We need a small servo motor with its cables already on, for the packaging-machine builders who buy our drives. They currently have to find a motor elsewhere and make up leads for it. It's a 200 W motor on 230 V: 0.69 N m continuous at 3,000 rpm, 1.9 N m peak and 4,500 rpm top speed. No holding brake. It must take 196 N sideways on the shaft, 17.5 mm out from the mounting face, plus 69 N of thrust either way, and the bearings should last 20,000 hours at 3,000 rpm under that. The drive wants 2,000 square-wave cycles a turn, an index and commutation signals, and gives 5 V at 0.3 A. Shaft angle should read true within 0.1 degree.

The machine side is fixed: 60 mm square flange, 50 h7 pilot 3 mm high, four M5 bolts on a 70 mm circle put in from the motor side, and a 14 h6 shaft that ends 30 mm out, with a 5 mm key. A guard stands 110 mm behind the mounting face. On the cable side we have 50 mm from the shaft centre. Keep it under 1.5 kg with cables. The leads need at least 0.8 m each and end in the drive's two circular plastic connectors, nine-way for power and 28-way for feedback. People will tug on them, so allow for 60 N. It runs indoors up to 40 °C with some spray about, so IP43.

We'll make 20,000 a year and I want the factory cost under €70. We're a motor works: our toolroom can only look after moulds and dies that open straight, with no side slides, and final assembly is done by hand at a bench.

---

**What fits inside the bolt pattern**

The machine bolts set the body's shape. An M5 head is 8.5 mm across and sits on a 70 mm circle, so a plain 60 mm square body would bury it. I cut a 10 mm notch along each long edge, which leaves at least 0.5 mm beside the head. That caps the stator. With 54 mm outside, the housing wall between notch and stator is still 2.1 mm at its thinnest.

The torque sets the stack length. With a 28 mm bore and 29.5 mm of iron, the shear at the air gap is T / (2 × volume) = 0.69 / (2 × 18.2e-6) = 19 kPa continuous and 52 kPa at peak. That calls for neodymium magnets. A geared smaller motor would bring play and wear, so the rotor shaft is the output.

I take eight poles and twelve teeth. Four poles would put about twice the flux into the yoke behind the slots. The yoke is 2.6 mm, so doubling it would take another 2.6 mm from a slot only 9.5 mm deep. One coil per tooth also keeps the end turns short. At 4,500 rpm the field runs at 300 Hz, so the sheets are 0.35 mm electrical steel. There are 82, stamped and interlocked in the die.

Twelve teeth against eight poles cog every 15 degrees. I split the rotor into two rows set 7.5 degrees apart, which cancels the main part of that and costs about 3% of torque (cos 15° = 0.966). Both rows use the same core: its keyway lies 3.75 degrees off a ridge, and the second core is turned over. The cost aim decides how the cores are made. They are pressed and sintered to their octagon, and only the bore is reamed. Milling eight flats on 40,000 cores a year would cost far more.

Each coil has 60 turns of 0.425 mm wire, needle-wound through a 1.8 mm slot mouth, with four coils in series per phase. I estimate 2.2 A for rated torque. The back EMF between lines is then 0.69 / 2.2 × 471 / √3 = 85 V at top speed with hot magnets, and about 96 V with cold ones, well under 230 V.

Heat is the hard part. A phase is 240 turns of about 80 mm, or 2.3 ohm, so 3 × 2.2² × 2.3 = 33 W is lost cold, at 15.5 A/mm² in the wire, and about 51 W at class F's limit of 155 °C. I therefore pot the winding in filled epoxy and bond the stack into the aluminium housing, so that heat has a path to the machine's flange. The resin also encloses the winding's pins and solder joints.

**Bearings, thrust and the way in**

The side load acts 23 mm ahead of the front bearing's middle, and the bearings are 49.5 mm apart. The rear one carries 196 × 23 / 49.5 = 91 N and the front one 287 N. A wave washer behind the rear bearing preloads the pair with about 100 N. That exceeds the 69 N thrust, so the shaft doesn't shift in service. Forward thrust adds to it, which puts 169 N on the front bearing.

A 6202 has a catalogue rating of about 7.65 kN. The equivalent load is 0.56 × 287 + 1.78 × 169 = 460 N, which gives about 25,000 hours at 3,000 rpm. The slimmer 6002 would fall well short of 20,000. The rear bearing, a 6001 of 5.1 kN, sees 0.56 × 91 + 1.8 × 100 = 231 N, which gives about 60,000 hours.

The 6202 is 35 mm outside and can't pass the 28 mm stator bore. The rotor, 27.4 mm over its glass-fibre band, therefore goes in from the flange side with the front bearing already on it. A retaining ring holds the bearing from inside the pilot, and its outer ring is bonded so that the groove's play doesn't matter. The rear bearing's outer ring slides and takes up the shaft's growth.

**Four castings in a row**

An extruded body would save a die, but it needs a separate front end and one more joint between the front bearing and the stator. I cast the flange, bearing seat and stator seat as one housing. Behind it come a bracket for the rear bearing, a 5 mm plate that closes the motor and carries the encoder, and a cover. At 20,000 a year, die casting beats milling from bar.

The mass limit picks the metal. The four shells come to about 0.32 kg in A380. In zinc they would weigh about 0.46 kg more and take the motor from 1.15 to about 1.6 kg. All four pieces draw along the shaft axis, with half a degree of draft on the outside. Seats and joint faces are turned afterwards.

Four M3 × 25 screws tie plate and bracket to the housing. Four M3 × 35 screws hold the cover and reach through the plate into the bracket, so the cover comes off without opening the motor.

**Reading the angle**

One cycle is 0.18 degree. A magnet and chip on the shaft's end would be cheaper, but such chips are commonly out by several tenths of a degree, so I use an optical disc. At a 14.5 mm track radius the 2,000 lines are 46 µm apart. The disc is centred within 0.005 mm on its hub and bonded, and within its fit the hub may sit 0.01 mm off the shaft. Together that is 0.015 / 14.5 rad, or 0.06 degree, before bearing run-out. The 0.1 degree leaves 0.010 mm for that and the shaft end's run-out, so both need tolerances.

The fixed mask lies 0.3 mm ahead of the disc, so a push beyond the preload opens the gap. A shim under the hub sets it. A lug on the potted stator, the rotor's key and a flat on the shaft bring the commutation angle close, and slots in the encoder's moulded base trim 5 degrees each way.

The photo array's own outputs give only a few milliamps. Each of its six signals runs to the drive as a pair, and 2 V across a pair that ends in 100 ohm already takes 20 mA. Two line drivers of four channels each therefore sit on the back of the encoder board. They put about 3.1 V on a pair, so six pairs draw 6 × 3.1 / 100 = 0.19 A if the drive ends them all in 100 ohm. The LED takes another 0.02 A. That makes 0.21 A and leaves 0.09 A of the drive's 0.3 A for the array.

**Getting two cables out**

A straight rear exit fails: 95.5 mm of body plus a 40 mm bend for the 8 mm feedback cable is well past the guard. Both cables leave from the top and run forward. The feedback outlet is turned 30 degrees so that its cable passes the power cap.

The caps are moulded in PA6-GF30. Their walls lean 3 and 4 degrees so that the two mould halves can shut on each other in the outlet, and no slide is needed. A flanged ferrule crimped on each jacket bears on a 1.5 mm rib in the cap and takes the pull. Nitrile grommets and gaskets do the sealing.

Inside, the three phase cores are soldered into a ring-shaped board on the winding's pins and potted. A plug would allow a cable change, but it needs room and adds cost. The bracket has an open notch, so it slides on past the soldered cores, and the die can form that notch without a slide. The feedback cable does get a latching plug.

**Order at the bench**

The stack is lined, given its end insulators, wound, connected and potted, then bonded into the housing from the rear. The bracket follows, with the earth lug already screwed in. The rotor enters from the front and is ringed, and the rear bearing is pressed on. Wave washer, plate and tie screws close the motor. The encoder is built up on the plate, and its angle is trimmed before the base is locked with epoxy. Feedback lug and plug, cover, caps and connectors finish it.

**Check against the brief**

- Mounting sizes are met (60 mm flange, 49.99 mm pilot, 70 mm bolt circle) but for one: the first 4.5 mm of the shaft are 15 mm thick, not 14 h6, as a stop for the pulley. You have yet to say whether every pulley clears that; if not, the step must be shortened. Length behind the face is 95.7 mm with the rating plate, against 110. The caps reach 42 mm from the shaft centre and the cables about 44, against 50. The leads run about 1 m, against 0.8.
- Mass is about 1.15 kg by estimate, against 1.5; to be weighed.
- Bearing life is met by calculation at 25,000 hours, but only while the preload stays below about 120 N, and the thrust needs more than 69 N. Each 0.1 mm of gap changes it by about 12 N, so the gap must be toleranced and the washer's force must be checked. Grease life is to be tested.
- Top speed is met on voltage. Continuous and peak torque are to be tested hot at 40 °C, once the winding's temperature has been worked out with its hot loss. There is no thermal switch, so the drive's overload trip must protect the winding.
- The plugs have nine and 28 ways, but I still need your drive's connector type and pin numbers to show that they mate. The disc carries 2,000 lines, an index and commutation tracks, and the board's two line drivers send all six signals. By calculation the drivers and the LED draw 0.21 A of the drive's 0.3 A. The signals, the 0.1 degree, the encoder's supply current and the 60 N pull are to be tested.
- IP43 is to be tested. The shaft has no seal of its own, only the bearing's, and the power cap's gasket crosses a casting joint. If water gets in, a lip seal and joint sealant must be added.
- The €70 is not costed; quotes must come before release. Cast shells, sintered cores, slide-free moulds and the soldered power cable serve it.

Two weak spots remain. The plate has only 0.7 mm of wall beside the tie-screw heads, so trial castings must show that it survives the cutting of the pockets; if not, smaller screws are needed. And a damaged power cable means a new stator. Whether that will do is a question for you; if not, room must be made for a plug.

design.py (build123d, millimetres) builds the pieces and their assembly, and ends with product, the parts list, where each made piece names the folder of its shop programs. Its other words: bodies: what moves as one, the first standing still; joins: how the copies of a body hold; joints: a tree, each at 0 in the pose drawn; flexible: thin and springy; cables: drawn only; order: each copy with the way it comes from, and how far; show: about six seconds of the product at work; stands: false if it is held, hung or bolted down; mounted: what a wall, door or bench holds; part_of: the larger machine; in_place: wound, tied or threaded where it sits; yearly: how many are made in a year; spec: the ratings, loads, sizes and flows of such a product; drives: what moves each axis; tools: tool points with their payload. Part 1 of 3:

FILE: design.py
"""Brushless AC servo motor, 60 mm frame, 200 W, with an optical encoder and two attached cables."""
import math

from build123d import *


# ---- Body. Pieces on the axis have z toward the shaft end and y up.
SIDE = 60
LOBE = 40  # width of each flat between two corner notches
LOBE_R, NOTCH_R, FLANGE_R = 2, 3.5, 4
HOUSING_L, BRACKET_L, PLATE_T, COVER_L = 48.5, 14.5, 5, 27.5
SEAM_AT, SEAM_STEP = -17.5, 0.15  # the seam between flange and frame is a step in one casting
BRACKET_AT = -HOUSING_L
PLATE_AT = BRACKET_AT - BRACKET_L
COVER_AT = PLATE_AT - PLATE_T
BACK_AT = COVER_AT - COVER_L
DRAFT = 0.5
LEAN = math.tan(math.radians(DRAFT))
STOCK = 0.5  # on the cast faces that are machined
LEAD_IN = 0.4
CAST_R = 0.8  # inside corners of the castings

# ---- Standard faces: IEC 60072 style 60 mm servo flange, 14 h6 shaft, DIN 6885 A key
FLANGE_T = 6
BOLT_PCD, BOLT_HOLE = 70, 5.5
PILOT_D, PILOT_H = 49.99, 3  # 50 h7
SHAFT_D, SHAFT_L = 13.995, 30
HUB_STOP, HUB_STOP_EDGE = PILOT_H + 1.5, 0.2  # a pulley stops on this shoulder, clear of the pilot
END_TAP, END_THREAD, END_DRILL, END_CENTRE = 5, 12.5, 15, 6  # DIN 332-2 M5, for a draw bolt
KEY_W, KEY_L, KEY_DEPTH, KEY_AT = 5, 20, 3, 17.5
KEY_TIGHT, KEY_END_PLAY = 0.03, 0.2  # P9
KEY_TURN = -140

# ---- Screws of the body
SCREW_PCD, SCREW_SKEW = 60, 32
M3_CLEAR, M3_POCKET = 3.4, 6  # ISO 273 medium, DIN 74-2 form K
TIE_L, TIE_SINK, TIE_THREAD, TIE_DRILL = 25, 3.3, 10.5, 12.5
COVER_SCREW_L, COVER_SINK, COVER_THREAD, COVER_DRILL = 35, 3.5, 7.5, 9.5
TIE_PCD, TIE_SKEW = 61, 31.5  # outside the housing's spigot
QUADRANTS = ((1, 1), (-1, 1), (-1, -1), (1, -1))
TIE_SPOTS = [(s * TIE_PCD / 2 * math.cos(math.radians(TIE_SKEW)), t * TIE_PCD / 2 * math.sin(math.radians(TIE_SKEW))) for s, t in QUADRANTS]
COVER_SPOTS = [(t * SCREW_PCD / 2 * math.sin(math.radians(SCREW_SKEW)), s * SCREW_PCD / 2 * math.cos(math.radians(SCREW_SKEW))) for s, t in QUADRANTS]
BOLT_SPOTS = [(BOLT_PCD / 2 * math.cos(math.radians(a)), BOLT_PCD / 2 * math.sin(math.radians(a))) for a in (45, 135, 225, 315)]

# ---- Bearings (ISO 15) and what locates them
FRONT_BORE, FRONT_OD, FRONT_W, FRONT_RING = 15, 35, 11, 21.4  # 6202
REAR_BORE, REAR_OD, REAR_W, REAR_RING = 12, 28, 8, 17.1  # 6001
SHOULDER_D, SHOULDER_T = 30.8, 1.3
BORE_GROOVE_D, BORE_GROOVE_W, BORE_CLIP_T = 37, 1.6, 1.5  # DIN 472
SHAFT_GROOVE_D, SHAFT_GROOVE_W, SHAFT_CLIP_T = 14.3, 1.1, 1  # DIN 471
BORE_GROOVE_AT, SHAFT_GROOVE_AT = BORE_CLIP_T - BORE_GROOVE_W, SHAFT_CLIP_T - SHAFT_GROOVE_W  # each clip lies on its ring and on the groove's far wall
FRONT_SEAT_D = FRONT_OD + 0.02  # the outer ring is bonded under the preload, so that it cannot float
REAR_AT = -51  # front face of the rear bearing
REAR_SEAT_D = REAR_OD + 0.02  # the outer ring slides
WAVE_OD, WAVE_ID, WAVE_T, WAVE_GAP = 27.5, 21.5, 0.45, 1.5
WAVE_PRESS = 0.3  # 2.3 high when free, it presses with 100 N, more than the rated thrust; only this much of its squeeze is drawn

# ---- Stator: one interlocked stack of 12 teeth, lined, needle-wound and potted
PLAY, MOULD_PLAY = 0.05, 0.2
TEETH, SHEETS, SHEET_T = 12, 82, 0.35
SHEET_PITCH = 0.36  # with the coating; the die counts the sheets to the stack's height within 0.2
STACK_L = (SHEETS - 1) * SHEET_PITCH + SHEET_T
STACK_AT = -17  # front face; nothing fixed stands behind the rear one
STACK_END = STACK_AT - STACK_L
STATOR_D, STATOR_BORE = 54, 28
STATOR_SEAT_D = STATOR_D + PLAY  # glue gap
TOOTH_W, SLOT_TOP, SLOT_BOTTOM, SLOT_MOUTH, SLOT_R = 4, 14.9, 24.4, 1.8, 0.6
LOCK_R, LOCK_D, LOCK_H, LOCKS, GUIDES = 24.7, 1.2, 0.2, 6, 3  # interlocks, and guide slots of the same width, behind the teeth
GUIDE_L = 1.7  # the slots lie radially: their flanks centre and clock the insulators, and their length takes up the shrinkage
FIRST_TOOTH = 67.5  # puts the three terminals under the cable's notch
TOOTH_PITCH = 360 / TEETH
TOOTH_ANGLES = [FIRST_TOOTH + k * TOOTH_PITCH for k in range(TEETH)]
FILM_T, LINER_PLAY = 0.25, 0.1  # the slot liners
LINING = LINER_PLAY + FILM_T
END_T, END_BORE, END_PEG_L = 1.2, 28.4, 2  # the end insulators' plate and pegs
FRONT_END_D, REAR_END_D = 51, 51.6
INNER_WALL, OUTER_WALL = (1, 5.6, 1.9), (2.8, 9.4, 3.7)  # thick, wide, high; they stand above the end turns
COIL_FROM, COIL_TO = 15.5, 23.2  # along the tooth: room for 70 turns in layers, of which 60 are wound
NEEDLE_GAP = 1.2  # between two phases; the resin fills it
WIRE_D, WRAP_D, WRAP_H = 0.45, 1.7, 0.95  # each end of a coil is wrapped twice round its pin
PIN_D, PIN_L, PIN_DEPTH, PIN_R, PIN_SKEW = 0.8, 6, 2.9, 24.5, 7.5
STANDOFF_D, STANDOFF_H, RING_PEG_D, RING_PEG_L = 2, 1.2, 1.2, 2.4  # the pegs find the ring before the pins do
RING_OD, RING_ID, RING_T, TERMINAL_R = 51.3, 35.8, 1.2, 19.5
JOINT_D, JOINT_H, JOINT_FOOT = 2.9, 1.1, 0.5  # the solder joint of each power core, ahead of the ring and behind it
WALL_TOP = END_T + OUTER_WALL[2]
RING_AT = STACK_END - WALL_TOP - STANDOFF_H
PIN_HOLE, TERMINAL_HOLE, RING_PEG_HOLE = 1.05, 1.1, 1.3
TERMINAL_ANGLES = [a - PIN_SKEW for a in TOOTH_ANGLES[:3]]
RESIN_FRONT, RESIN_END, RESIN_SKIN = -11, -55.6, 0.25  # the potting's ends, and its skin over the insulators
BOSS_END, BOSS_FLAT_R, RESIN_GAP = -FRONT_W - SHOULDER_T, 18.2, 0.4  # the potting clears the bosses of both bearings
CLOCK_W, CLOCK_R, CLOCK_L, CLOCK_RIB = 4, 23.6, 3, 2.4  # its lug between two ribs of the housing sets the stator's angle

# ---- Rotor: 8 poles in two rows, stepped against cogging
POLES, ROW_STEP = 8, 7.5
CORE_L, CORE_BORE, CORE_FLAT, RIDGE_H = 15, 16, 11, 0.5
MAGNET_W, MAGNET_T, MAGNET_EDGE = 8, 2.5, 1
BAND_T = 0.2
COLLAR_D, SPACER_D, STUB_D = 20, 15, 8  # collar and spacer are the bearings' shoulders
CORE_SEAT_D = CORE_BORE - 0.02  # the cores are keyed and bonded
CORE_KEY_W, CORE_KEY_L, CORE_KEY_DEPTH, CORE_KEYWAY = 3, 25, 1.8, 1.4  # DIN 6885 A
CORE_KEY_AT = STACK_AT - CORE_L
FRONT_JOURNAL, REAR_JOURNAL = FRONT_BORE + 0.01, REAR_BORE + 0.01  # m5, for bearings with C3 clearance
STUB_AT = REAR_AT - REAR_W - 0.7
STUB_FLAT, STUB_FLAT_L = 3.5, 6  # in line with the keys, it sets the disc's angle to the magnets

# ---- Bracket, plate and cover
SPIGOT_D, SPIGOT_L, SPIGOT_EDGE = 56, 1.6, 0.3  # on the housing, round the stator's seat
RECESS_D, RECESS_L = SPIGOT_D + 0.03, SPIGOT_L + 0.2  # in the bracket
BRACKET_FLOOR = 12
EARTH_R, EARTH_ANGLE, EARTH_BOSS = 21, -22.5, 1.6
NOSE_D, NOSE_L = REAR_OD - 0.02, REAR_AT - REAR_W - WAVE_GAP - PLATE_AT  # the plate's spigot in the bearing bore
PLATE_INSET, PLATE_WEB, PLATE_HOLE = 0.25, 2.5, 9
COVER_BORE, RIM_ID, RIM_L = 53, 47, 4.5
RIM_OD = COVER_BORE - 2 * PLAY
SEAL_ID, SEAL_CORD, SEAL_ROOT, SEAL_GROOVE, SEAL_AT = 50, 1.5, 50.6, 2, 2.2  # squeezed by a fifth, fitted with silicone grease
PRY_W, PRY_DEPTH, PRY_R, PRY_ANGLES = 5, 1.2, 27.8, (45, 225)  # a blade in these notches lifts the cover
COVER_FLOOR, COVER_EDGE_R = 2, 1.5
LUG_T, LUG_L, LUG_BARREL, LOCK_T = 0.5, 12, 2.6, 0.4
SHIELD_SPOT = (0, 19.5)

# ---- Encoder. Its pieces have z toward the rear, from the plate's rear face.
BASE_D, BASE_T, BASE_FLAT, BASE_HOLE = RIM_ID - 0.3, 2, 14.5, 16
PAD_D, PAD_R, PAD_ANGLES = RIM_ID + 0.06, 1, (30, 150, 270)  # three pads are crushed in the plate's pilot and centre the base
FIX_R, SLOT_W, SLOT_SWING = 19, 2.8, 5  # keys, flat and lug bring the commutation angle within 3 degrees; these slots trim it
BASE_WASHER, BASE_SPRING = (8, 2.7, 0.8), (6, 2.7, 0.5)  # at 0.2 N m they press on the base with 12 MPa
POST_R, POST_D, POST_ANGLE, POST_HOLE, POST_DEPTH = 19.5, 5, 35, 1.85, 9.5
POST_SPOTS = [(s * POST_R * math.cos(math.radians(POST_ANGLE)), t * POST_R * math.sin(math.radians(POST_ANGLE))) for s, t in QUADRANTS]
DOWEL_POST_D, DOWEL_D, DOWEL_L, DOWEL_ANGLE = 3, 2, 2, 20  # two moulded dowels locate the board
DOWEL_SPOTS = [(s * POST_R * math.cos(math.radians(DOWEL_ANGLE)), -POST_R * math.sin(math.radians(DOWEL_ANGLE))) for s in (1, -1)]
BASE_SPOTS = [(FIX_R, 0), (-FIX_R, 0)]
TRACK_R = 14.5  # the line track, over the LED and the mask
LED_D, LED_AT, LED_PITCH, LED_LEAD_R, LED_HOLE = 3, 1.5, 2.54, 20, 0.9
HUB_AT, HUB_D, HUB_BODY_D, HUB_WEB, SET_SCREW_AT, SET_SCREW_L = 2.5, 12, 18, 1.5, 6.5, 5
STUB_END, SHIM_T = 9.5, 0.5  # a shim of 0.1 to 1 on the shaft's end is picked to set the optical gap
HUB_THREAD, HUB_DRILL = 8, 10.5
DISC_AT, DISC_D, DISC_T, DISC_PLAY = 9.5, 33, 1, 0.2  # within its play the disc is centred to 0.005 under a camera, and bonded
# The mask lies ahead of the disc: the preload leaves no play that way, and a thrust beyond it opens the gap, by 0.17 at most
OPTIC_GAP, MASK_W, MASK_T, SENSOR_GAP, SENSOR_T, SENSOR_W = 0.3, 4, 0.5, 0.8, 0.9, 5
TOWER_W, NEST_W, NEST_DEPTH = 6.6, 4.4, 0.3  # in its nest the mask is set to the pads' circle within 0.02 under a camera, and bonded
MASK_AT = DISC_AT - OPTIC_GAP - MASK_T
BOARD_AT = DISC_AT + DISC_T + SENSOR_GAP + SENSOR_T
BOARD_D, BOARD_T, BOARD_HOLE, BOARD_SCREW_HOLE, BOARD_NOTCH = 47, 1.6, 8, 2.4, 6
WAYS, WAY_PITCH = 14, 1.25  # JST GH
SOCKET, SOCKET_AT, PLUG_OUT = (20.75, 4, 4.25), 11.2, 3
DRIVER, DRIVER_SPOTS = (5, 6.4, 1.2), ((8, -9), (-8, -9))  # TSSOP-16 over its leads, on the board's rear face

# ---- Cable caps: x toward the shaft end, z up, origin on the underside, midway between the screws
CAP_H, CAP_WALL, CAP_FLOOR, CAP_EDGE_R = 10.9, 1.5, 1.8, 0.8
POWER_DRAFT, FEEDBACK_DRAFT = 3, 4  # cavity and core shut on each other in the outlet's face
CAP_CLEAR, CAP_POCKET = 2.9, 5.5
CAP_THREAD, CAP_DRILL = 3.9, 4.6  # blind, so that no hole passes the gaskets
FOOT_D, FOOT_H, GASKET_T = 5, 1, 1.3  # the screws clamp through the cap's feet, which set the gasket's squeeze
CABLE_H = 4.8
POWER_D, FEEDBACK_D = 6.5, 8
POWER_CAP_AT, POWER_SCREW_Y, POWER_HOLE_AT, POWER_HOLE_D = -55, 12, -56, 8.5
POWER_PLAN = [(-8, -8.5), (14, -8.5), (14, 8.5), (-8, 8.5)]
POWER_SHOULDER, POWER_TOP_W, POWER_BACK = 7, 11, (5.5, -4)  # the rear bevel: its foot's height, its top's x
EAR_PLAN, EAR_H = [(-7.5, 7), (-4.5, 16.5), (4.5, 16.5), (7.5, 7)], 4.5
POWER_OUTLET, POWER_NOSE = (14, 0, 0), 3  # x, y, heading
FEEDBACK_CAP_AT, FEEDBACK_SCREW_Y, FEEDBACK_HOLE_AT, FEEDBACK_HOLE_D = -83, 9.8, -84.5, 10
FEEDBACK_PLAN = [(-8.5, -5), (-3.5, -14), (4.1, -14), (12.7, 0.9), (3.5, 14), (-3.5, 14), (-8.5, 5)]
FEEDBACK_SHOULDER, FEEDBACK_TOP_W, FEEDBACK_BACK = 3.5, 17, (3, -4.3)
FEEDBACK_OUTLET, FEEDBACK_NOSE = (9.3, -5, -30), 1.5
GROMMET_W, GROMMET_IN, GROMMET_EAR, GROMMET_EAR_T, GROMMET_SQUEEZE = 9.8, 3.3, 1, 1.5, 0.15
RIB_T, RIB_BITE = 1.5, 0.3
# A ferrule is crimped on each jacket; its flange stands on the gasket behind the cap's rib, which takes the pull
FERRULE_L, FERRULE_WALL, FERRULE_CRIMP, FERRULE_FLANGE_D, FERRULE_FLANGE_T = 3.5, 0.5, 0.4, 9, 0.6
FERRULE_AT = -GROMMET_IN - RIB_T
POWER_COLLAR_L, FEEDBACK_COLLAR_L, COLLAR_WALL = 3, 4.2, 0.8

# ---- Labels, left blank
LABEL_T = 0.2
LABEL, LABEL_AT = (16.5, 26), -84
RATING_PLATE = (40, 28)

# ---- Circular plastic connectors, shells 13 and 17: z toward the mating face, origin at the clamp's mouth
CLAMP_D, CLAMP_L, CLAMP_BORE, CLAMP_SCREW_X, CLAMP_SEAT = 23, 7.5, 14, 9, 4.5
CLAMP_SQUEEZE = 0.5  # on the sleeve's wall
TAIL_L, MOUTH_L, UNEF_PITCH, JACKET_END = 7, 12, 1.27, 9
POWER_PLUG = dict(barrel=23, back=36, shell=21.5, front=20, thread=19.05, contact=2.4, pin=1.6)  # 3/4-20 UNEF
FEEDBACK_PLUG = dict(barrel=27, back=33, shell=26.5, front=13, thread=23.8, contact=1.6, pin=1)  # 15/16-20 UNEF
POWER_GRID = [(3.8 * i, 3.8 * j) for j in (1, 0, -1) for i in (-1, 0, 1)]
FEEDBACK_GRID = [(3 * (i - (n - 1) / 2), 3 * (2.5 - j)) for j, n in enumerate((3, 5, 6, 6, 5, 3)) for i in range(n)]
POWER_PINS = (1, 2, 3, 5)  # U, V, W, earth
FEEDBACK_PINS = (*range(9, 21), 22, 23, 24)  # A, B, Z, U, V, W as pairs; 5 V, common, shield
POWER_SLEEVE_D, POWER_SLEEVE_L = 12, 36
FEEDBACK_SLEEVE_D, SLEEVE_BEND_R, SLEEVE_BEND, SLEEVE_RUN = 9.6, 30, 23, 16
CORE_D, STRAND_D = 1.6, 0.8  # power and feedback cores

POWER_WAY = [
    (-22.1, -5, 64.5), (-14.3, -19.7, 63.7), (-16, -36.6, 65), (-16.9, -53.5, 63.2), (-16.4, -67.6, 53.9), (-18.2, -77.4, 40), (-23.7, -85.5, 26.2),
    (-35.3, -93.3, 16.5), (-50.1, -101, 13), (-65.9, -107.4, 13.1), (-82.8, -109.6, 12.9), (-99.4, -106.1, 11.4), (-112.6, -95.6, 10.6),
    (-118, -79.6, 11.2), (-114.2, -63.2, 12.4), (-103.8, -49.8, 13.9), (-89.4, -41.4, 17.1), (-72.9, -38.7, 20.3), (-56.7, -43.4, 19.7),
    (-45.7, -55.9, 16.8), (-43.4, -72.4, 14.1), (-49.6, -88.1, 13), (-62.7, -98.9, 12.7), (-79.2, -102.9, 12.7), (-95.7, -99.7, 13.9),
    (-106.7, -87.2, 16.3), (-106.7, -70.5, 17.8), (-96.5, -57.1, 18.4), (-81.6, -49, 17.5), (-65, -50.9, 16.1), (-54.2, -63.5, 14.5),
    (-54.2, -80.3, 15.1), (-62.4, -94.8, 18.4), (-76.1, -104.8, 19.4), (-92.8, -107.2, 18.5), (-107.6, -99.4, 17.6), (-114.4, -84.2, 19.5),
    (-110.7, -68, 22.7), (-99.6, -55.2, 24.4), (-86.3, -44.6, 25.6), (-71.3, -36.6, 27.3), (-54.7, -33.5, 29.2), (-39.2, -39.6, 31.2),
    (-31.3, -54.3, 31), (-34.9, -70.5, 28.4), (-46, -83.2, 25.9), (-60.2, -92.6, 25.4), (-75, -101.2, 25.7), (-91, -106.8, 25.4),
    (-107.6, -104.1, 23.5), (-119.6, -92.6, 20.2), (-125.6, -77.2, 16.4), (-127.2, -60.6, 12.9), (-125.5, -43.9, 9.4), (-121.1, -27.7, 6.2),
    (-114.5, -12.1, 4.3),
]
FEEDBACK_WAY = [
    (-58.8, -14.9, 68.8), (-44.5, -23.5, 69.4), (-29, -27.2, 63.9), (-15.1, -32.5, 56.1), (-5.5, -43.8, 48.1), (-1.9, -57.3, 38.7),
    (-5.2, -69.7, 27.7), (-14, -79.9, 17.5), (-26.4, -88.8, 10.2), (-40.4, -97.3, 6.5), (-55.2, -105.6, 5.5), (-71.1, -111.3, 5.1),
    (-87.9, -110.7, 4.2), (-102.1, -101.9, 4.1), (-110.9, -87.6, 4.1), (-113.5, -70.9, 4.7), (-110, -54.5, 5.4), (-100.2, -40.8, 4.5),
    (-85.5, -32.7, 4.1), (-68.8, -30.4, 4.9), (-52.4, -33.9, 6.4), (-39.3, -44.2, 7.8), (-33.4, -59.9, 8), (-36.6, -76.3, 6.7), (-47.1, -89.4, 5.5),
    (-61.6, -98.2, 5.3), (-78.2, -100.4, 5.2), (-93.6, -93.9, 4.2), (-103.3, -80.3, 4.3), (-104.3, -63.6, 5.3), (-96.6, -48.8, 4.9),
    (-82.2, -40.3, 4.1), (-65.5, -40.8, 5.2), (-52.2, -50.7, 6.9), (-47.2, -66.6, 7.8), (-52.6, -82.3, 8.1), (-66.4, -91.7, 8.2), (-83, -90.8, 8.2),
    (-95.3, -79.6, 8.7), (-97.4, -63.2, 10.2), (-89.3, -48.6, 11.3), (-75.1, -39.6, 12.6), (-58.9, -35.7, 14.9), (-43.1, -40.1, 18),
    (-32.1, -52.7, 19.6), (-29.8, -69.2, 19.3), (-36.8, -84.5, 19.3), (-48.9, -96.2, 20.7), (-62.9, -105.5, 22.5), (-78.4, -112.4, 23.1),
    (-95.1, -114.6, 22.1), (-111.2, -110, 20.4), (-123.9, -99.2, 18.5), (-131.8, -84.3, 16.9), (-134.7, -67.7, 16), (-133.5, -50.8, 15.4),
]
# Ties: place, heading, strap width, the corners of the bundle (across, up), the head's place and tilt
TIE_GRIP, STRAP_T, TIE_HEAD = 2.8, 0.9, (4, 4.7)
COIL_TIE = ((-102, -58), -19, 2.5, [(-9.5, 4.3), (0, 4.3), (6.5, 9.5), (5, 18.5), (0.5, 24.3), (-1.5, 24), (-8, 13)], (9, 4.6), -40)
LEAD_TIE = ((-116, -102), -135, 2.5, [(3.5, 18.4), (4.6, 19.2), (4, 20.3), (-3.3, 22.4)], (8.3, 23), 45)
WHITE_TIE = ((-67, -103), -52, 4.8, [(-5, 4.3), (8.7, 4.3), (5, 23.3), (-5.5, 26)], (-11, 24), 178)


def polar(r, angle):
    return r * math.cos(math.radians(angle)), r * math.sin(math.radians(angle))


def about_axis(points, angles):
    """The points, repeated at each angle about the origin."""
    return [(x * c - y * s, x * s + y * c) for c, s in (polar(1, a) for a in angles) for x, y in points]


def turned(*points):
    """The solid of revolution about z of an outline of (r, z)."""
    with BuildPart() as p:
        with BuildSketch(Plane.XZ):
            Polygon(*points, align=None)
        revolve(axis=Axis.Z)
    return p.part


def bored(d, depth, pointed=False):
    """A hole from z = 0 downward, with a 140 degree drill's point if pointed."""
    return turned((0, 0), (d / 2, 0), (d / 2, -depth), (0, -depth - pointed * d / 2 * math.tan(math.radians(20))))


def tapped(d, pitch, thread, drilled):
    """A blind tapped hole from z = 0 downward."""
    r = (d - pitch) / 2
    return turned((0, 0), (d / 2, 0), (d / 2, -thread), (r, -thread), (r, -drilled), (0, -drilled - r * math.tan(math.radians(20))))


def body_section(inset):
    """The square with its four corner notches."""
    with BuildSketch() as s:
        Rectangle(SIDE - 2 * inset, LOBE - 2 * inset)
        Rectangle(LOBE - 2 * inset, SIDE - 2 * inset)
        corners = s.vertices().sort_by_distance((0, 0, 0))
        fillet(corners[:4], NOTCH_R + inset)
        fillet([v for v in s.vertices() if min(abs(v.X), abs(v.Y)) > LOBE / 2 - 1 and max(abs(v.X), abs(v.Y)) > SIDE / 2 - 1], LOBE_R - inset)
    return s.sketch


def body_length(front, rear, inset):
    """A drafted length of the body, narrowing toward the rear; inset is taken at z = 0."""
    with BuildPart() as p:
        with BuildSketch(Plane.XY.offset(front)):
            add(body_section(inset - front * LEAN))
        extrude(amount=rear - front, taper=DRAFT)
    return p.part


def on_top(z, inset, y=0):
    """A place on the drafted top flat of a length of the body, with z pointing out of it."""
    return Pos(y, SIDE / 2 - inset + z * LEAN, z) * Rot(-90 - DRAFT, 0, 0)


# ======== Die-cast body

def housing_casting():
    floor, end = -2.5, -HOUSING_L - STOCK
    with BuildPart() as p:
        add(body_length(STOCK, SEAM_AT, 0))
        add(body_length(SEAM_AT, end, SEAM_STEP))
        with BuildSketch(Plane.XY.offset(STOCK)):
            RectangleRounded(SIDE + 2 * STOCK * LEAN, SIDE + 2 * STOCK * LEAN, FLANGE_R)
        extrude(amount=-FLANGE_T - STOCK, taper=DRAFT)
        add(turned((0, STOCK), (25.5, STOCK), (25.4, PILOT_H + STOCK), (0, PILOT_H + STOCK)))
        fillet(p.edges().filter_by(GeomType.CIRCLE).filter_by(lambda e: e.is_closed).sort_by(Axis.Z)[0], STOCK)
        add(turned((0, end), (SPIGOT_D / 2 + STOCK, end), (SPIGOT_D / 2 + STOCK - 0.1, end - SPIGOT_L), (0, end - SPIGOT_L)))
        # Front core: the bearing seat
        add(turned((0, 4), (17.2, 4), (16.7, STOCK - FRONT_W), (15.1, STOCK - FRONT_W), (15, BOSS_END), (0, BOSS_END)), mode=Mode.SUBTRACT)
        # Rear core: the stator's room, and a trough round the bearing boss
        add(turned((0, -51), (26.75, -51), (25.85, floor - 1), (24.85, floor), (22.2, floor), (21.2, floor - 1), (20.85, BOSS_END + 2),
                   (BOSS_FLAT_R, BOSS_END), (0, BOSS_END)), mode=Mode.SUBTRACT)
        # Two ribs across the trough, for the stator's lug
        for s in (1, -1):
            with BuildSketch(Plane.XY.offset(floor)):
                with Locations((s * (CLOCK_W + CLOCK_RIB) / 2, CLOCK_R - 0.5)):
                    Rectangle(CLOCK_RIB, 7)
            extrude(amount=RESIN_FRONT + 1 - floor, taper=2)
        flanks = p.faces().filter_by(lambda f: abs(f.center().X) < CLOCK_W + CLOCK_RIB and f.center().Y > BOSS_FLAT_R and abs(f.normal_at().X) > 0.9)
        fillet(flanks.edges().filter_by_position(Axis.Z, RESIN_FRONT + 2, 0), CAST_R)
    return p.part


def make_housing():
    seat, shoulder, stator, c = FRONT_SEAT_D / 2, SHOULDER_D / 2, STATOR_SEAT_D / 2, LEAD_IN
    spigot, end, e = SPIGOT_D / 2, -HOUSING_L - SPIGOT_L, SPIGOT_EDGE
    with BuildPart() as p:
        add(housing_casting())
        # Flange face, pilot, bearing seat and its ring groove
        add(turned((0, 5), (45, 5), (45, 0), (PILOT_D / 2, 0), (PILOT_D / 2, PILOT_H - c), (PILOT_D / 2 - c, PILOT_H), (seat + c, PILOT_H),
                   (seat, PILOT_H - c), (seat, BORE_CLIP_T), (BORE_GROOVE_D / 2, BORE_CLIP_T), (BORE_GROOVE_D / 2, BORE_GROOVE_AT), (seat, BORE_GROOVE_AT),
                   (seat, -FRONT_W), (shoulder, -FRONT_W), (shoulder, -13), (0, -13)), mode=Mode.SUBTRACT)
        # Stator seat, spigot and joint face
        add(turned((0, STACK_AT), (stator, STACK_AT), (stator, end + e), (stator + e, end), (spigot - e, end), (spigot, end + e), (spigot, -HOUSING_L),
                   (45, -HOUSING_L), (45, -52), (0, -52)), mode=Mode.SUBTRACT)
        with Locations(*BOLT_SPOTS):
            add(bored(BOLT_HOLE, FLANGE_T + 1), mode=Mode.SUBTRACT)
        with Locations(*[Pos(x, y, -HOUSING_L) * Rot(180, 0, 0) for x, y in TIE_SPOTS]):
            add(tapped(3, 0.5, TIE_THREAD, TIE_DRILL), mode=Mode.SUBTRACT)
    return p.part


BRACKET_INSET = HOUSING_L * LEAN + SEAM_STEP
BRACKET_CAP_HOLES = [on_top(POWER_CAP_AT - BRACKET_AT, BRACKET_INSET, s * POWER_SCREW_Y) for s in (1, -1)]
EARTH_SPOT = polar(EARTH_R, EARTH_ANGLE)


def cable_notch():
    """Open toward the housing, so that the bracket slides on past the power cores."""
    r, z = POWER_HOLE_D / 2, POWER_HOLE_AT - BRACKET_AT
    with BuildPart() as p:
        with BuildSketch(Plane.XZ.offset(-SIDE / 2 - 1)):
            with BuildLine():
                Polyline((-r, z), (-r - 0.3, 1), (r + 0.3, 1), (r, z))
                ThreePointArc((r, z), (0, z - r), (-r, z))
            make_face()
        extrude(amount=6.5)
    return p.part


def bracket_casting():
    boss_top, floor, back, step = REAR_AT - BRACKET_AT, -BRACKET_FLOOR, -BRACKET_L - STOCK, STOCK - RECESS_L
    with BuildPart() as p:
        add(body_length(STOCK, back, BRACKET_INSET))
        add(turned((0, 1), (27.6, 1), (27.45, step), (26.65, step), (26.25, floor + 0.8), (25.45, floor), (17.6, floor), (16.8, floor + 0.8),
                   (16.45, boss_top), (13.7, boss_top), (13.2, back), (0, back)), mode=Mode.SUBTRACT)
        # Earth boss, tied to the hub and the wall
        with BuildSketch(Plane.XY.offset(floor)):
            with PolarLocations(EARTH_R, 1, EARTH_ANGLE):
                Rectangle(12, 7.5)
        extrude(amount=EARTH_BOSS, taper=5)
        # Ribs
        with BuildSketch(Plane.XY.offset(floor)):
            with PolarLocations(EARTH_R, 3, 180, 180):
                Rectangle(12, 2.4)
        extrude(amount=4, taper=3)
        fillet(p.faces().filter_by(Plane.XY).filter_by_position(Axis.Z, floor - PLAY, floor + PLAY).edges().filter_by(GeomType.LINE), CAST_R)
        add(cable_notch(), mode=Mode.SUBTRACT)
    return p.part


def make_rear_bracket():
    recess, seat, top, c, e = RECESS_D / 2, REAR_SEAT_D / 2, REAR_AT - BRACKET_AT, LEAD_IN, SPIGOT_EDGE
    with BuildPart() as p:
        add(bracket_casting())
        # Joint face, recess and bearing bore, then the rear face
        add(turned((0, 4), (40, 4), (40, 0), (recess + e, 0), (recess, -e), (recess, -RECESS_L), (seat + c, -RECESS_L), (seat + c, top),
                   (seat, top - c), (seat, c - BRACKET_L), (seat + c, -BRACKET_L), (40, -BRACKET_L), (40, -17), (0, -17)), mode=Mode.SUBTRACT)
        with Locations(*TIE_SPOTS):
            add(bored(M3_CLEAR, BRACKET_L), mode=Mode.SUBTRACT)
        with Locations(*[Pos(x, y, -BRACKET_L) * Rot(180, 0, 0) for x, y in COVER_SPOTS]):
            add(tapped(3, 0.5, COVER_THREAD, COVER_DRILL), mode=Mode.SUBTRACT)
        with Locations((*EARTH_SPOT, EARTH_BOSS - BRACKET_FLOOR)):
            add(bored(3, BRACKET_L), mode=Mode.SUBTRACT)
        with Locations(*BRACKET_CAP_HOLES):
            add(tapped(2.5, 0.45, CAP_THREAD, CAP_DRILL), mode=Mode.SUBTRACT)
    return p.part


def plate_casting():
    back, rim_end, web = -PLATE_T - STOCK, -PLATE_T - RIM_L - STOCK, PLATE_WEB - PLATE_T
    with BuildPart() as p:
        add(body_length(STOCK, back, PLATE_INSET))
        add(turned((0, STOCK), (14.55, STOCK), (14.45, NOSE_L + STOCK), (0, NOSE_L + STOCK)))
        add(turned((22.95, back), (27, back), (26.85, rim_end), (23.2, rim_end)))
        fillet([e for e in p.edges() if e.is_closed and back - PLAY < e.center().Z < STOCK + PLAY], STOCK)
        # Relief for the inner ring, the shaft's hole and a recess behind it
        add(turned((0, NOSE_L + 1), (10.6, NOSE_L + 1), (10.2, web + 1.5), (9.2, web + 0.5), (4, web + 0.5), (3.8, STOCK - PLATE_T), (15, STOCK - PLATE_T),
                   (15.5, back), (0, back)), mode=Mode.SUBTRACT)
        # Pockets between the screw bosses
        with BuildSketch(Plane.XY.offset(STOCK)) as pockets:
            Circle(25)
            Circle(16.5, mode=Mode.SUBTRACT)
            with PolarLocations(FIX_R, 4):
                Rectangle(14, 6.5, mode=Mode.SUBTRACT)
            fillet(pockets.vertices(), 2)
        for pocket in pockets.faces():
            extrude(pocket.moved(Pos(0, 0, STOCK)), amount=web - STOCK, taper=5, mode=Mode.SUBTRACT)
        fillet(p.faces().filter_by(Plane.XY).filter_by_position(Axis.Z, web - PLAY, web + PLAY).edges(), CAST_R)
        # Pry notches in two opposite corners
        for angle in PRY_ANGLES:
            with BuildSketch(Plane.XY.offset(back)):
                with Locations(Rot(0, 0, angle) * Pos(PRY_R, 0)):
                    RectangleRounded(8, PRY_W, CAST_R, align=(Align.MIN, Align.CENTER))
            extrude(amount=PRY_DEPTH + STOCK, taper=5, mode=Mode.SUBTRACT)
    return p.part


def make_encoder_plate():
    nose, rim, root, pilot, end, c = NOSE_D / 2, RIM_OD / 2, SEAL_ROOT / 2, RIM_ID / 2, -PLATE_T - RIM_L, LEAD_IN
    near, far = -PLATE_T - SEAL_AT + SEAL_GROOVE / 2, -PLATE_T - SEAL_AT - SEAL_GROOVE / 2
    with BuildPart() as p:
        add(plate_casting())
        add(turned((0, 4), (40, 4), (40, 0), (nose, 0), (nose, NOSE_L - c), (nose - c, NOSE_L), (0, NOSE_L)), mode=Mode.SUBTRACT)
        # The cover's spigot with its O-ring groove, and the encoder's pilot
        add(turned((0, -12), (40, -12), (40, -PLATE_T), (rim, -PLATE_T), (rim, near), (root, near), (root, far), (rim, far), (rim, end + c),
                   (rim - c, end), (pilot + c, end), (pilot, end + c), (pilot, -PLATE_T), (0, -PLATE_T)), mode=Mode.SUBTRACT)
        add(bored(PLATE_HOLE, PLATE_T), mode=Mode.SUBTRACT)
        with Locations(*[Pos(x, y, -PLATE_T) * Rot(180, 0, 0) for x, y in TIE_SPOTS]):
            CounterBoreHole(M3_CLEAR / 2, M3_POCKET / 2, TIE_SINK, PLATE_T)
        with Locations(*COVER_SPOTS):
            add(bored(M3_CLEAR, PLATE_T), mode=Mode.SUBTRACT)
        with Locations(*BASE_SPOTS):
            add(bored(2.5, PLATE_T), mode=Mode.SUBTRACT)
        with Locations(SHIELD_SPOT):
            add(bored(3, PLATE_T), mode=Mode.SUBTRACT)
    return p.part


COVER_CAP_HOLES = [on_top(FEEDBACK_CAP_AT - COVER_AT, 0, s * FEEDBACK_SCREW_Y) for s in (1, -1)]
COVER_CABLE_HOLE = on_top(FEEDBACK_HOLE_AT - COVER_AT, 0)


def cover_casting():
    floor = COVER_FLOOR - COVER_L
    with BuildPart() as p:
        add(body_length(STOCK, -COVER_L, 0))
        fillet(p.edges().group_by(Axis.Z)[0], COVER_EDGE_R)
        add(turned((0, 1), (26.2, 1), (25.4, floor + 1.5), (23.9, floor), (0, floor)), mode=Mode.SUBTRACT)
    return p.part


def make_cover():
    bore, c = COVER_BORE / 2, 2 * LEAD_IN
    with BuildPart() as p:
        add(cover_casting())
        add(turned((0, 2), (40, 2), (40, 0), (bore + LEAD_IN, 0), (bore, -c), (bore, -RIM_L - STOCK), (0, -RIM_L - STOCK)), mode=Mode.SUBTRACT)
        with Locations(*[Pos(x, y, -COVER_L) * Rot(180, 0, 0) for x, y in COVER_SPOTS]):
            CounterBoreHole(M3_CLEAR / 2, M3_POCKET / 2, COVER_SINK, COVER_L)
        with Locations(*COVER_CAP_HOLES):
            add(tapped(2.5, 0.45, CAP_THREAD, CAP_DRILL), mode=Mode.SUBTRACT)
        with Locations(COVER_CABLE_HOLE):
            add(bored(FEEDBACK_HOLE_D, 6), mode=Mode.SUBTRACT)
    return p.part


# ======== Stator

PITCHES = [k * TOOTH_PITCH for k in range(TEETH)]
SLOT_ANGLES = [a + TOOTH_PITCH / 2 for a in PITCHES]
LOCK_SPOTS = [polar(LOCK_R, TOOTH_PITCH + k * 360 / LOCKS) for k in range(LOCKS)]
GUIDE_ANGLES = [k * 360 / GUIDES for k in range(GUIDES)]
GUIDE_SPOTS = [polar(LOCK_R, a) for a in GUIDE_ANGLES]
PIN_X, PIN_Y = polar(PIN_R, PIN_SKEW)
LINER_L = STACK_L + 2 * END_T


def half_wedge(r, wall):
    """Half the width of one tooth's pitch at r, less a wall along its side."""
    return r * math.tan(math.pi / TEETH) - wall / math.cos(math.pi / TEETH)


def slot_corners(inset=0):
    top, bottom = SLOT_TOP + inset, SLOT_BOTTOM - inset
    return [(u, s * half_wedge(u, TOOTH_W / 2 + inset)) for u, s in ((top, -1), (bottom, -1), (bottom, 1), (top, 1))]


MOUTH_FROM = STATOR_BORE / 2 - 1


def slot(inset=0):
    """One slot along +x, with its mouth; with an inset, a face of its liner."""
    with BuildSketch() as s:
        Polygon(*slot_corners(inset), align=None)
        fillet(s.vertices(), SLOT_R - inset)
        with Locations((MOUTH_FROM, 0)):
            Rectangle(SLOT_TOP + 1 - MOUTH_FROM, SLOT_MOUTH, align=(Align.MIN, Align.CENTER))
    return s.sketch


def slotted(outer, bore=0):
    with BuildSketch() as s:
        Circle(outer / 2)
        if bore:
            Circle(bore / 2, mode=Mode.SUBTRACT)
        with PolarLocations(0, TEETH, SLOT_ANGLES[0]):
            add(slot(), mode=Mode.SUBTRACT)
    return s.sketch


def lamination():
    with BuildPart() as p:
        with BuildSketch():
            add(slotted(STATOR_D, STATOR_BORE))
            with PolarLocations(LOCK_R, GUIDES):
                SlotOverall(GUIDE_L, LOCK_D, mode=Mode.SUBTRACT)
        extrude(amount=SHEET_T)
    return p.part


def make_stator_lamination():
    """The die presses its half-sheared pegs into the pits of the sheet before."""
    with BuildPart() as p:
        add(lamination())
        with BuildSketch(Plane.XY.offset(SHEET_T)):
            with Locations(*LOCK_SPOTS):
                Circle(LOCK_D / 2)
        extrude(amount=LOCK_H)
        with BuildSketch():
            with Locations(*LOCK_SPOTS):
                Circle(LOCK_D / 2)
        extrude(amount=LOCK_H, mode=Mode.SUBTRACT)
    return p.part


def make_end_lamination():
    """The first sheet of a stack is pierced in place of the pegs, which parts it from the stack before."""
    with BuildPart() as p:
        add(lamination())
        with Locations(*LOCK_SPOTS):
            Hole(LOCK_D / 2)
    return p.part


def lining(play):
    with BuildPart() as p:
        with BuildSketch():
            add(slot(play))
            add(slot(LINING), mode=Mode.SUBTRACT)
        extrude(amount=LINER_L)
    return p.part


def make_slot_liner():
    """Film along both teeth, the yoke and the shoes; it runs on through the end insulators."""
    return lining(LINER_PLAY)


def end_insulator(outer):
    """A plate on the stack's face at z = 0, with two walls on each tooth that keep the end turns, and pegs in the guide slots."""
    with BuildPart() as p:
        with BuildSketch():
            add(slotted(outer, END_BORE))
        extrude(amount=END_T)
        for (thick, wide, high), inner_face in ((INNER_WALL, COIL_FROM - INNER_WALL[0]), (OUTER_WALL, COIL_TO)):
            with BuildSketch(Plane.XY.offset(END_T)):
                with PolarLocations(inner_face + thick / 2, TEETH):
                    Rectangle(thick, wide)
                Circle(outer / 2, mode=Mode.INTERSECT)
            extrude(amount=high, taper=DRAFT)
        with Locations(*GUIDE_SPOTS):
            add(peg(LOCK_D - PLAY, -END_PEG_L))
    return p.part


def peg(d, length):
    """From z = 0, with a lead-in at its tip."""
    edge = d / 4
    return turned((0, 0), (d / 2, 0), (d / 2, length - math.copysign(edge, length)), (d / 2 - edge / 2, length), (0, length))


def make_front_insulator():
    return end_insulator(FRONT_END_D)


def make_rear_insulator():
    """Its outer walls also carry the terminal pins, and the standoffs and pegs of the connection ring."""
    with BuildPart() as p:
        add(end_insulator(REAR_END_D))
        with Locations((0, 0, WALL_TOP)):
            with PolarLocations(PIN_R, TEETH):
                Cylinder(STANDOFF_D / 2, STANDOFF_H, align=(Align.CENTER, Align.CENTER, Align.MIN))
        with Locations(*[(*polar(PIN_R, a), WALL_TOP + STANDOFF_H) for a in GUIDE_ANGLES]):
            add(peg(RING_PEG_D, RING_PEG_L))
        with Locations(*[(x, y, WALL_TOP) for x, y in about_axis([(PIN_X, PIN_Y), (PIN_X, -PIN_Y)], PITCHES)]):
            add(bored(PIN_D - PLAY, PIN_DEPTH), mode=Mode.SUBTRACT)
    return p.part


def make_terminal_pin():
    with BuildPart() as p:
        Cylinder(PIN_D / 2, PIN_L, align=(Align.CENTER, Align.CENTER, Align.MIN))
        chamfer(p.edges().filter_by(GeomType.CIRCLE), PIN_D / 4)
    return p.part


def winding(over=0):
    """The envelope of a coil round the tooth along +x, with z = 0 at the stack's middle, and its two ends, which are wrapped round the pins."""
    width, top = TOOTH_W + 2 * LINING, -STACK_L / 2 - WALL_TOP
    with BuildPart() as p:
        for x in (COIL_FROM - over, COIL_TO + over):
            build = half_wedge(x, NEEDLE_GAP / 2) - width / 2
            with BuildSketch(Plane.YZ.offset(x)):
                RectangleRounded(width + 2 * build, LINER_L + 2 * build, LINING + build)
        loft()
        for y in (PIN_Y, -PIN_Y):
            start = (COIL_TO - 1, y, -LINER_L / 2 - 1)
            with BuildLine() as lead:
                FilletPolyline(start, (COIL_TO - 1, y, top - WRAP_H / 2), (PIN_X - PIN_D / 2, y, top - WRAP_H / 2), radius=0.6)
            with BuildSketch(Plane(start)):
                Circle(WIRE_D / 2)
            sweep(path=lead.line)
            with Locations((PIN_X, y, top)):
                add(bored(WRAP_D, WRAP_H))
    return p.part


def make_coil():
    with BuildPart() as p:
        add(winding())
        Box(STATOR_D, TOOTH_W + 2 * LINING, LINER_L, mode=Mode.SUBTRACT)
        with Locations(*[(PIN_X, y, -STACK_L / 2 - WALL_TOP) for y in (PIN_Y, -PIN_Y)]):
            add(bored(PIN_D + PLAY, WRAP_H), mode=Mode.SUBTRACT)
    return p.part


PIN_SPOTS = [(polar(PIN_R, a - PIN_SKEW), polar(PIN_R, a + PIN_SKEW)) for a in TOOTH_ANGLES]  # each coil's start and finish
TERMINAL_SPOTS = [polar(TERMINAL_R, a) for a in TERMINAL_ANGLES]
RING_PEG_SPOTS = [polar(PIN_R, FIRST_TOOTH + a) for a in GUIDE_ANGLES]


def make_connection_ring():
    with BuildPart() as p:
        with BuildSketch():
            Circle(RING_OD / 2)
            Circle(RING_ID / 2, mode=Mode.SUBTRACT)
            for spots, d in (([spot for pair in PIN_SPOTS for spot in pair], PIN_HOLE), (TERMINAL_SPOTS, TERMINAL_HOLE), (RING_PEG_SPOTS, RING_PEG_HOLE)):
                with Locations(*spots):
                    Circle(d / 2, mode=Mode.SUBTRACT)
        extrude(amount=RING_T)
    return p.part


# Places in the stator, from the flange face
FRONT_END = Pos(0, 0, STACK_AT) * Rot(0, 0, FIRST_TOOTH)
REAR_END = Pos(0, 0, STACK_END) * Rot(0, 0, FIRST_TOOTH) * Rot(180, 0, 0)
COIL_PLACES = [Pos(0, 0, STACK_AT - STACK_L / 2) * Rot(0, 0, a) for a in TOOTH_ANGLES]
LINER_PLACES = [Pos(0, 0, STACK_END - END_T) * Rot(0, 0, FIRST_TOOTH + a) for a in SLOT_ANGLES]
PIN_PLACES = [Pos(x, y, STACK_END - WALL_TOP + PIN_DEPTH - PIN_L) for pair in PIN_SPOTS for x, y in pair]


def make_potting():
    """Resin, cast under vacuum round a mandrel: it fills the slots and encloses the end turns, the pins, the ring and the cores' solder joints."""
    bore, front, rear = STATOR_BORE / 2, FRONT_END_D / 2 + RESIN_SKIN, REAR_END_D / 2 + RESIN_SKIN
    face, hub, step = BOSS_END - RESIN_GAP, RING_ID / 2 - 2 * RESIN_GAP, REAR_AT + RESIN_GAP
    foot, end = -RING_T - JOINT_FOOT, RESIN_END - RING_AT
    core_end = turned((0, JOINT_H), (JOINT_D / 2, JOINT_H), (JOINT_D / 2, foot), (CORE_D / 2, foot), (CORE_D / 2, end), (0, end))
    with BuildPart() as p:
        add(turned((bore, face), (BOSS_FLAT_R + 0.1, face), (20.6, RESIN_FRONT), (front - 0.1, RESIN_FRONT), (front, STACK_AT), (rear, STACK_END),
                   (rear - 0.1, RESIN_END), (hub, RESIN_END), (hub - 0.1, step), (bore, step)))
        with BuildSketch(Plane.XY.offset(RESIN_FRONT)):
            with Locations((0, CLOCK_R)):
                RectangleRounded(CLOCK_W, 3, 0.5)
        extrude(amount=CLOCK_L, taper=2)
        # What it is cast round; the film of resin behind the liners is left out
        with BuildSketch(Plane.XY.offset(STACK_END)):
            add(slotted(STATOR_D), rotation=FIRST_TOOTH)
        extrude(amount=STACK_L, mode=Mode.SUBTRACT)
        for places, inside in ((LINER_PLACES, lining(0)), (COIL_PLACES, winding(PLAY)), ([FRONT_END], make_front_insulator()),
                               ([REAR_END], make_rear_insulator()), ([Pos(0, 0, RING_AT - RING_T)], washer(RING_OD, RING_ID, RING_T)),
                               ([place * Pos(0, 0, PIN_L) for place in PIN_PLACES], bored(PIN_D, PIN_L)),
                               ([Pos(x, y, RING_AT) for x, y in TERMINAL_SPOTS], core_end)):
            with Locations(*places):
                add(inside, mode=Mode.SUBTRACT)
    return p.part


# ======== Rotor

SHAFT_END = COVER_AT - STUB_END
CORE_END = STACK_AT - 2 * CORE_L
STUB_JOURNAL = STUB_D - 0.01  # g5 in H6
# Diameter, front end and rear end of each length of the shaft
SHAFT_STEPS = [(SHAFT_D, SHAFT_L, HUB_STOP), (FRONT_JOURNAL, HUB_STOP, -FRONT_W), (COLLAR_D, -FRONT_W, STACK_AT), (CORE_SEAT_D, STACK_AT, CORE_END),
               (SPACER_D, CORE_END, REAR_AT), (REAR_JOURNAL, REAR_AT, STUB_AT), (STUB_JOURNAL, STUB_AT, SHAFT_END)]


# Width, length, floor and middle of each key
OUTPUT_KEY = (KEY_W, KEY_L, SHAFT_D / 2 - KEY_DEPTH, KEY_AT)
CORE_KEY = (CORE_KEY_W, CORE_KEY_L, CORE_SEAT_D / 2 - CORE_KEY_DEPTH, CORE_KEY_AT)


def key_seat(width, length, floor, middle):
    return Plane((0, floor, middle), (0, 0, 1), (0, 1, 0))


def make_shaft():
    outline = []
    for k, (d, front, rear) in enumerate(SHAFT_STEPS):
        c = HUB_STOP_EDGE if front == HUB_STOP else LEAD_IN
        outline += [(d / 2 - c, front), (d / 2, front - c)] if k < 3 else [(d / 2, front)]
        outline += [(d / 2, rear + c), (d / 2 - c, rear)] if k > 1 else [(d / 2, rear)]
    with BuildPart() as p:
        add(turned((0, SHAFT_L - END_CENTRE / 2), (END_CENTRE / 2, SHAFT_L), *outline, (0, SHAFT_END)))
        with Locations((0, 0, SHAFT_L)):
            add(tapped(END_TAP, 0.8, END_THREAD, END_DRILL), mode=Mode.SUBTRACT)
        with Locations((0, 0, SHAFT_GROOVE_AT)):
            add(washer(COLLAR_D, SHAFT_GROOVE_D, SHAFT_GROOVE_W), mode=Mode.SUBTRACT)
        for width, length, *place in (OUTPUT_KEY, CORE_KEY):
            with BuildSketch(key_seat(width, length, *place)):
                SlotOverall(length + KEY_END_PLAY, width - KEY_TIGHT)
            extrude(amount=width, mode=Mode.SUBTRACT)
        with Locations((0, STUB_FLAT, SHAFT_END)):
            Box(STUB_D, STUB_D, STUB_FLAT_L, align=(Align.CENTER, Align.MIN, Align.MIN), mode=Mode.SUBTRACT)
        with Locations(Pos(0, 0, SHAFT_END) * Rot(180, 0, 0)):
            add(tapped(3, 0.5, HUB_THREAD, HUB_DRILL), mode=Mode.SUBTRACT)
            add(turned((0, 0), (2, 0), (0, -2)), mode=Mode.SUBTRACT)
    return p.part

def parallel_key(width, length, *_):
    with BuildPart() as p:
        with BuildSketch():
            SlotOverall(length, width)
        extrude(amount=width)
        chamfer(p.edges().group_by(Axis.Z)[0] + p.edges().group_by(Axis.Z)[-1], 0.3)
    return p.part


# The keyway lies half the rows' step off a ridge: the second core, turned over, is stepped by the whole of it
POLE_ANGLES = [(k + 0.5) * 360 / POLES - ROW_STEP / 2 for k in range(POLES)]
BED_W = MAGNET_W + MOULD_PLAY
HALF_BED = [(CORE_FLAT, BED_W / 2), (CORE_FLAT + RIDGE_H, BED_W / 2 + RIDGE_H / 2)]  # sloping ridges lead each magnet onto its flat
CORE_OUTLINE = about_axis([(x, -y) for x, y in HALF_BED[::-1]] + HALF_BED, POLE_ANGLES)


def core_keyway():
    with BuildSketch() as s:
        RectangleRounded(CORE_KEY_W + PLAY, CORE_BORE / 2 + CORE_KEYWAY, 0.25, align=(Align.CENTER, Align.MIN))
    return s.sketch


def make_rotor_core():
    with BuildPart() as p:
        with BuildSketch():
            Polygon(*CORE_OUTLINE, align=None)
            Circle(CORE_BORE / 2, mode=Mode.SUBTRACT)
        extrude(amount=CORE_L)
        chamfer(p.edges().filter_by(GeomType.CIRCLE), LEAD_IN)
        extrude(core_keyway(), amount=CORE_L, mode=Mode.SUBTRACT)
    return p.part


def make_magnet():
    with BuildPart() as p:
        with BuildSketch():
            with BuildLine():
                Polyline((MAGNET_EDGE, MAGNET_W / 2), (0, MAGNET_W / 2), (0, -MAGNET_W / 2), (MAGNET_EDGE, -MAGNET_W / 2))
                ThreePointArc((MAGNET_EDGE, -MAGNET_W / 2), (MAGNET_T, 0), (MAGNET_EDGE, MAGNET_W / 2))
            make_face()
        extrude(amount=CORE_L - 2 * PLAY)
    return p.part


def washer(outer, inner, height):
    return turned((inner / 2, 0), (outer / 2, 0), (outer / 2, height), (inner / 2, height))


def make_magnet_band():
    crowns = 2 * (CORE_FLAT + MAGNET_T)
    return washer(crowns + 2 * BAND_T, crowns, 2 * CORE_L)


def ball_track(ring, width, play=0):
    """The row of balls in the inner raceway, as one ring"""
    with BuildPart() as p:
        with Locations((0, 0, width / 2)):
            Torus(ring / 2 + width / 6, width / 4 + play)
    return p.part


def bearing_inner(bore, ring, width):
    with BuildPart() as p:
        add(washer(ring, bore, width))
        chamfer(p.edges().filter_by(GeomType.CIRCLE).sort_by(SortBy.RADIUS)[:2], 0.3)
        add(ball_track(ring, width, 0.01), mode=Mode.SUBTRACT)
    return p.part


def bearing_outer(od, ring, width):
    """The outer ring with the balls and the two seals, which lie just below its faces."""
    r, seal, lip, e = od / 2, (od + ring) / 4 + 1, ring / 2 + 0.05, 0.3
    with BuildPart() as p:
        add(turned((lip, e), (seal, e), (seal, 0), (r - e, 0), (r, e), (r, width - e), (r - e, width), (seal, width), (seal, width - e), (lip, width - e)))
        add(ball_track(ring, width))
    return p.part


def retaining_ring(groove_d, band, lug, thickness):
    """DIN 472 in a bore (band and lug negative), or DIN 471 on a shaft."""
    r = groove_d / 2
    eyes = [polar(r + lug / 2, 90 + s * math.degrees((abs(lug) / 2 + 1) / (r + lug / 2))) for s in (1, -1)]
    with BuildPart() as p:
        with BuildSketch():
            with Locations((0, -band / 5)):
                Circle(r + band * 0.8)
            if band < 0:
                edge = Circle(r, mode=Mode.PRIVATE) - Circle(r + band * 0.8, mode=Mode.PRIVATE).moved(Pos(0, -band / 5))
                add(edge, mode=Mode.REPLACE)
            else:
                Circle(r, mode=Mode.SUBTRACT)
            with Locations(*eyes):
                Circle(abs(lug) / 2 - 0.1)
                Circle(abs(lug) / 5, mode=Mode.SUBTRACT)
            with Locations((0, r)):
                Rectangle(3, 3 * abs(lug), mode=Mode.SUBTRACT)
        extrude(amount=thickness)
    return p.part


def make_wave_washer():
    """Three waves, which bear on the rear bearing's outer ring."""
    rise = (WAVE_GAP + WAVE_PRESS - WAVE_T) / 2
    halves = []
    for start in (0, 180):
        rims = [Edge.make_spline([Vector(*polar(d / 2, a), rise * math.cos(math.radians(3 * a)) - WAVE_T / 2) for a in range(start, start + 181, 10)])
                for d in (WAVE_ID, WAVE_OD)]
        halves.append(Face.make_surface_from_curves(*rims))
    with BuildPart() as p:
        for half in halves:
            add(Solid.extrude(half, (0, 0, WAVE_T)))
    return p.part


# ======== Encoder

def base_underside():
    """What the mould's flat half forms: the LED's pocket and the channel for its leads."""
    with BuildPart() as p:
        with BuildSketch():
            with Locations((0, -TRACK_R)):
                Circle(2.1)
        extrude(amount=LED_AT + 1, taper=1)
        with BuildSketch():
            with Locations((0, -(TRACK_R + LED_LEAD_R + 0.8) / 2)):
                Rectangle(3.6, LED_LEAD_R + 0.8 - TRACK_R)
        extrude(amount=1.1, taper=1)
    return p.part


def make_encoder_base():
    with BuildPart() as p:
        with BuildSketch():
            Circle(BASE_D / 2)
            with Locations(*[polar(PAD_D / 2 - PAD_R, a) for a in PAD_ANGLES]):
                Circle(PAD_R)
            with Locations((0, BASE_FLAT)):
                Rectangle(BASE_D, BASE_D, align=(Align.CENTER, Align.MIN), mode=Mode.SUBTRACT)
            Circle(BASE_HOLE / 2, mode=Mode.SUBTRACT)
            for middle in (0, 180):
                SlotArc(Edge.make_circle(FIX_R, Plane.XY, middle - SLOT_SWING, middle + SLOT_SWING), SLOT_W, mode=Mode.SUBTRACT)
            with Locations((0, -LED_LEAD_R)):
                Rectangle(3.6, 1.6, mode=Mode.SUBTRACT)
        extrude(amount=BASE_T)
        with Locations(*POST_SPOTS):
            Cone(POST_D / 2, POST_D / 2 - 0.15, BOARD_AT, align=(Align.CENTER, Align.CENTER, Align.MIN))
        with Locations(*[(x, y, BOARD_AT) for x, y in POST_SPOTS]):
            add(turned((0, 0), (1.2, 0), (POST_HOLE / 2 + 0.03, -0.5), (POST_HOLE / 2 - 0.06, -POST_DEPTH), (0, -POST_DEPTH)), mode=Mode.SUBTRACT)
        with Locations(*DOWEL_SPOTS):
            Cone(DOWEL_POST_D / 2, DOWEL_POST_D / 2 - 0.15, BOARD_AT, align=(Align.CENTER, Align.CENTER, Align.MIN))
        with Locations(*[(x, y, BOARD_AT) for x, y in DOWEL_SPOTS]):
            add(peg(DOWEL_D - PLAY, DOWEL_L))
        # The tower holds the LED and, in a nest over it, the mask
        with BuildSketch(Plane((0, -TRACK_R, BASE_T))):
            RectangleRounded(TOWER_W, TOWER_W, 1.2)
        extrude(amount=MASK_AT + NEST_DEPTH - BASE_T, taper=1)
        with Locations((0, -TRACK_R, MASK_AT)):
            add(tile(NEST_W, NEST_W, NEST_DEPTH), mode=Mode.SUBTRACT)
        with Locations((0, -TRACK_R)):
            add(turned((0, 0), (LED_D / 2 + PLAY / 2, 0), (LED_D / 2 + 2.5 * PLAY, MASK_AT), (0, MASK_AT)), mode=Mode.SUBTRACT)
        add(base_underside(), mode=Mode.SUBTRACT)
    return p.part


def make_encoder_led():
    """A 3 mm lamp; its leads are formed to run under the base and up into the board."""
    reach, low = LED_LEAD_R - TRACK_R, 0.65 - LED_AT
    with BuildPart() as p:
        Cylinder(LED_D / 2, 5.3, align=(Align.CENTER, Align.CENTER, Align.MIN))
        fillet(p.edges().sort_by(Axis.Z)[-1], 1.4)
        Cylinder(1.9, 1, align=(Align.CENTER, Align.CENTER, Align.MIN))
        for s in (1, -1):
            x = s * LED_PITCH / 2
            with BuildLine() as lead:
                FilletPolyline((x, 0, 0.5), (x, 0, low), (x, -reach, low), (x, -reach, BOARD_AT + BOARD_T + 1 - LED_AT), radius=0.5)
            with BuildSketch(Plane((x, 0, 0.5), z_dir=(0, 0, 1))):
                Rectangle(0.45, 0.45)
            sweep(path=lead.line)
    return p.part


HUB_L = STUB_END + SHIM_T + HUB_WEB - HUB_AT
HUB_SEAT = DISC_AT - HUB_AT  # the shoulder under the disc


SET_SCREW_PLACE = Pos(0, HUB_BODY_D / 2, SET_SCREW_AT - HUB_AT) * Rot(-90, 0, 0)


def make_encoder_hub():
    """A set screw on the shaft's flat sets its angle; the centre screw draws it down on the shim."""
    r, body, bore, c = HUB_D / 2, HUB_BODY_D / 2, STUB_D / 2, LEAD_IN
    with BuildPart() as p:
        add(turned((bore + c, 0), (body - c, 0), (body, c), (body, HUB_SEAT), (r, HUB_SEAT), (r, HUB_L - c), (r - c, HUB_L), (M3_CLEAR / 2, HUB_L),
                   (M3_CLEAR / 2, HUB_L - HUB_WEB), (bore, HUB_L - HUB_WEB), (bore, c)))
        with Locations(SET_SCREW_PLACE):
            add(bored(3, body), mode=Mode.SUBTRACT)
    return p.part


def make_code_disc():
    return washer(DISC_D, HUB_D + DISC_PLAY, DISC_T)


def tile(width, length, height):
    with BuildPart() as p:
        Box(width, length, height, align=(Align.CENTER, Align.CENTER, Align.MIN))
    return p.part
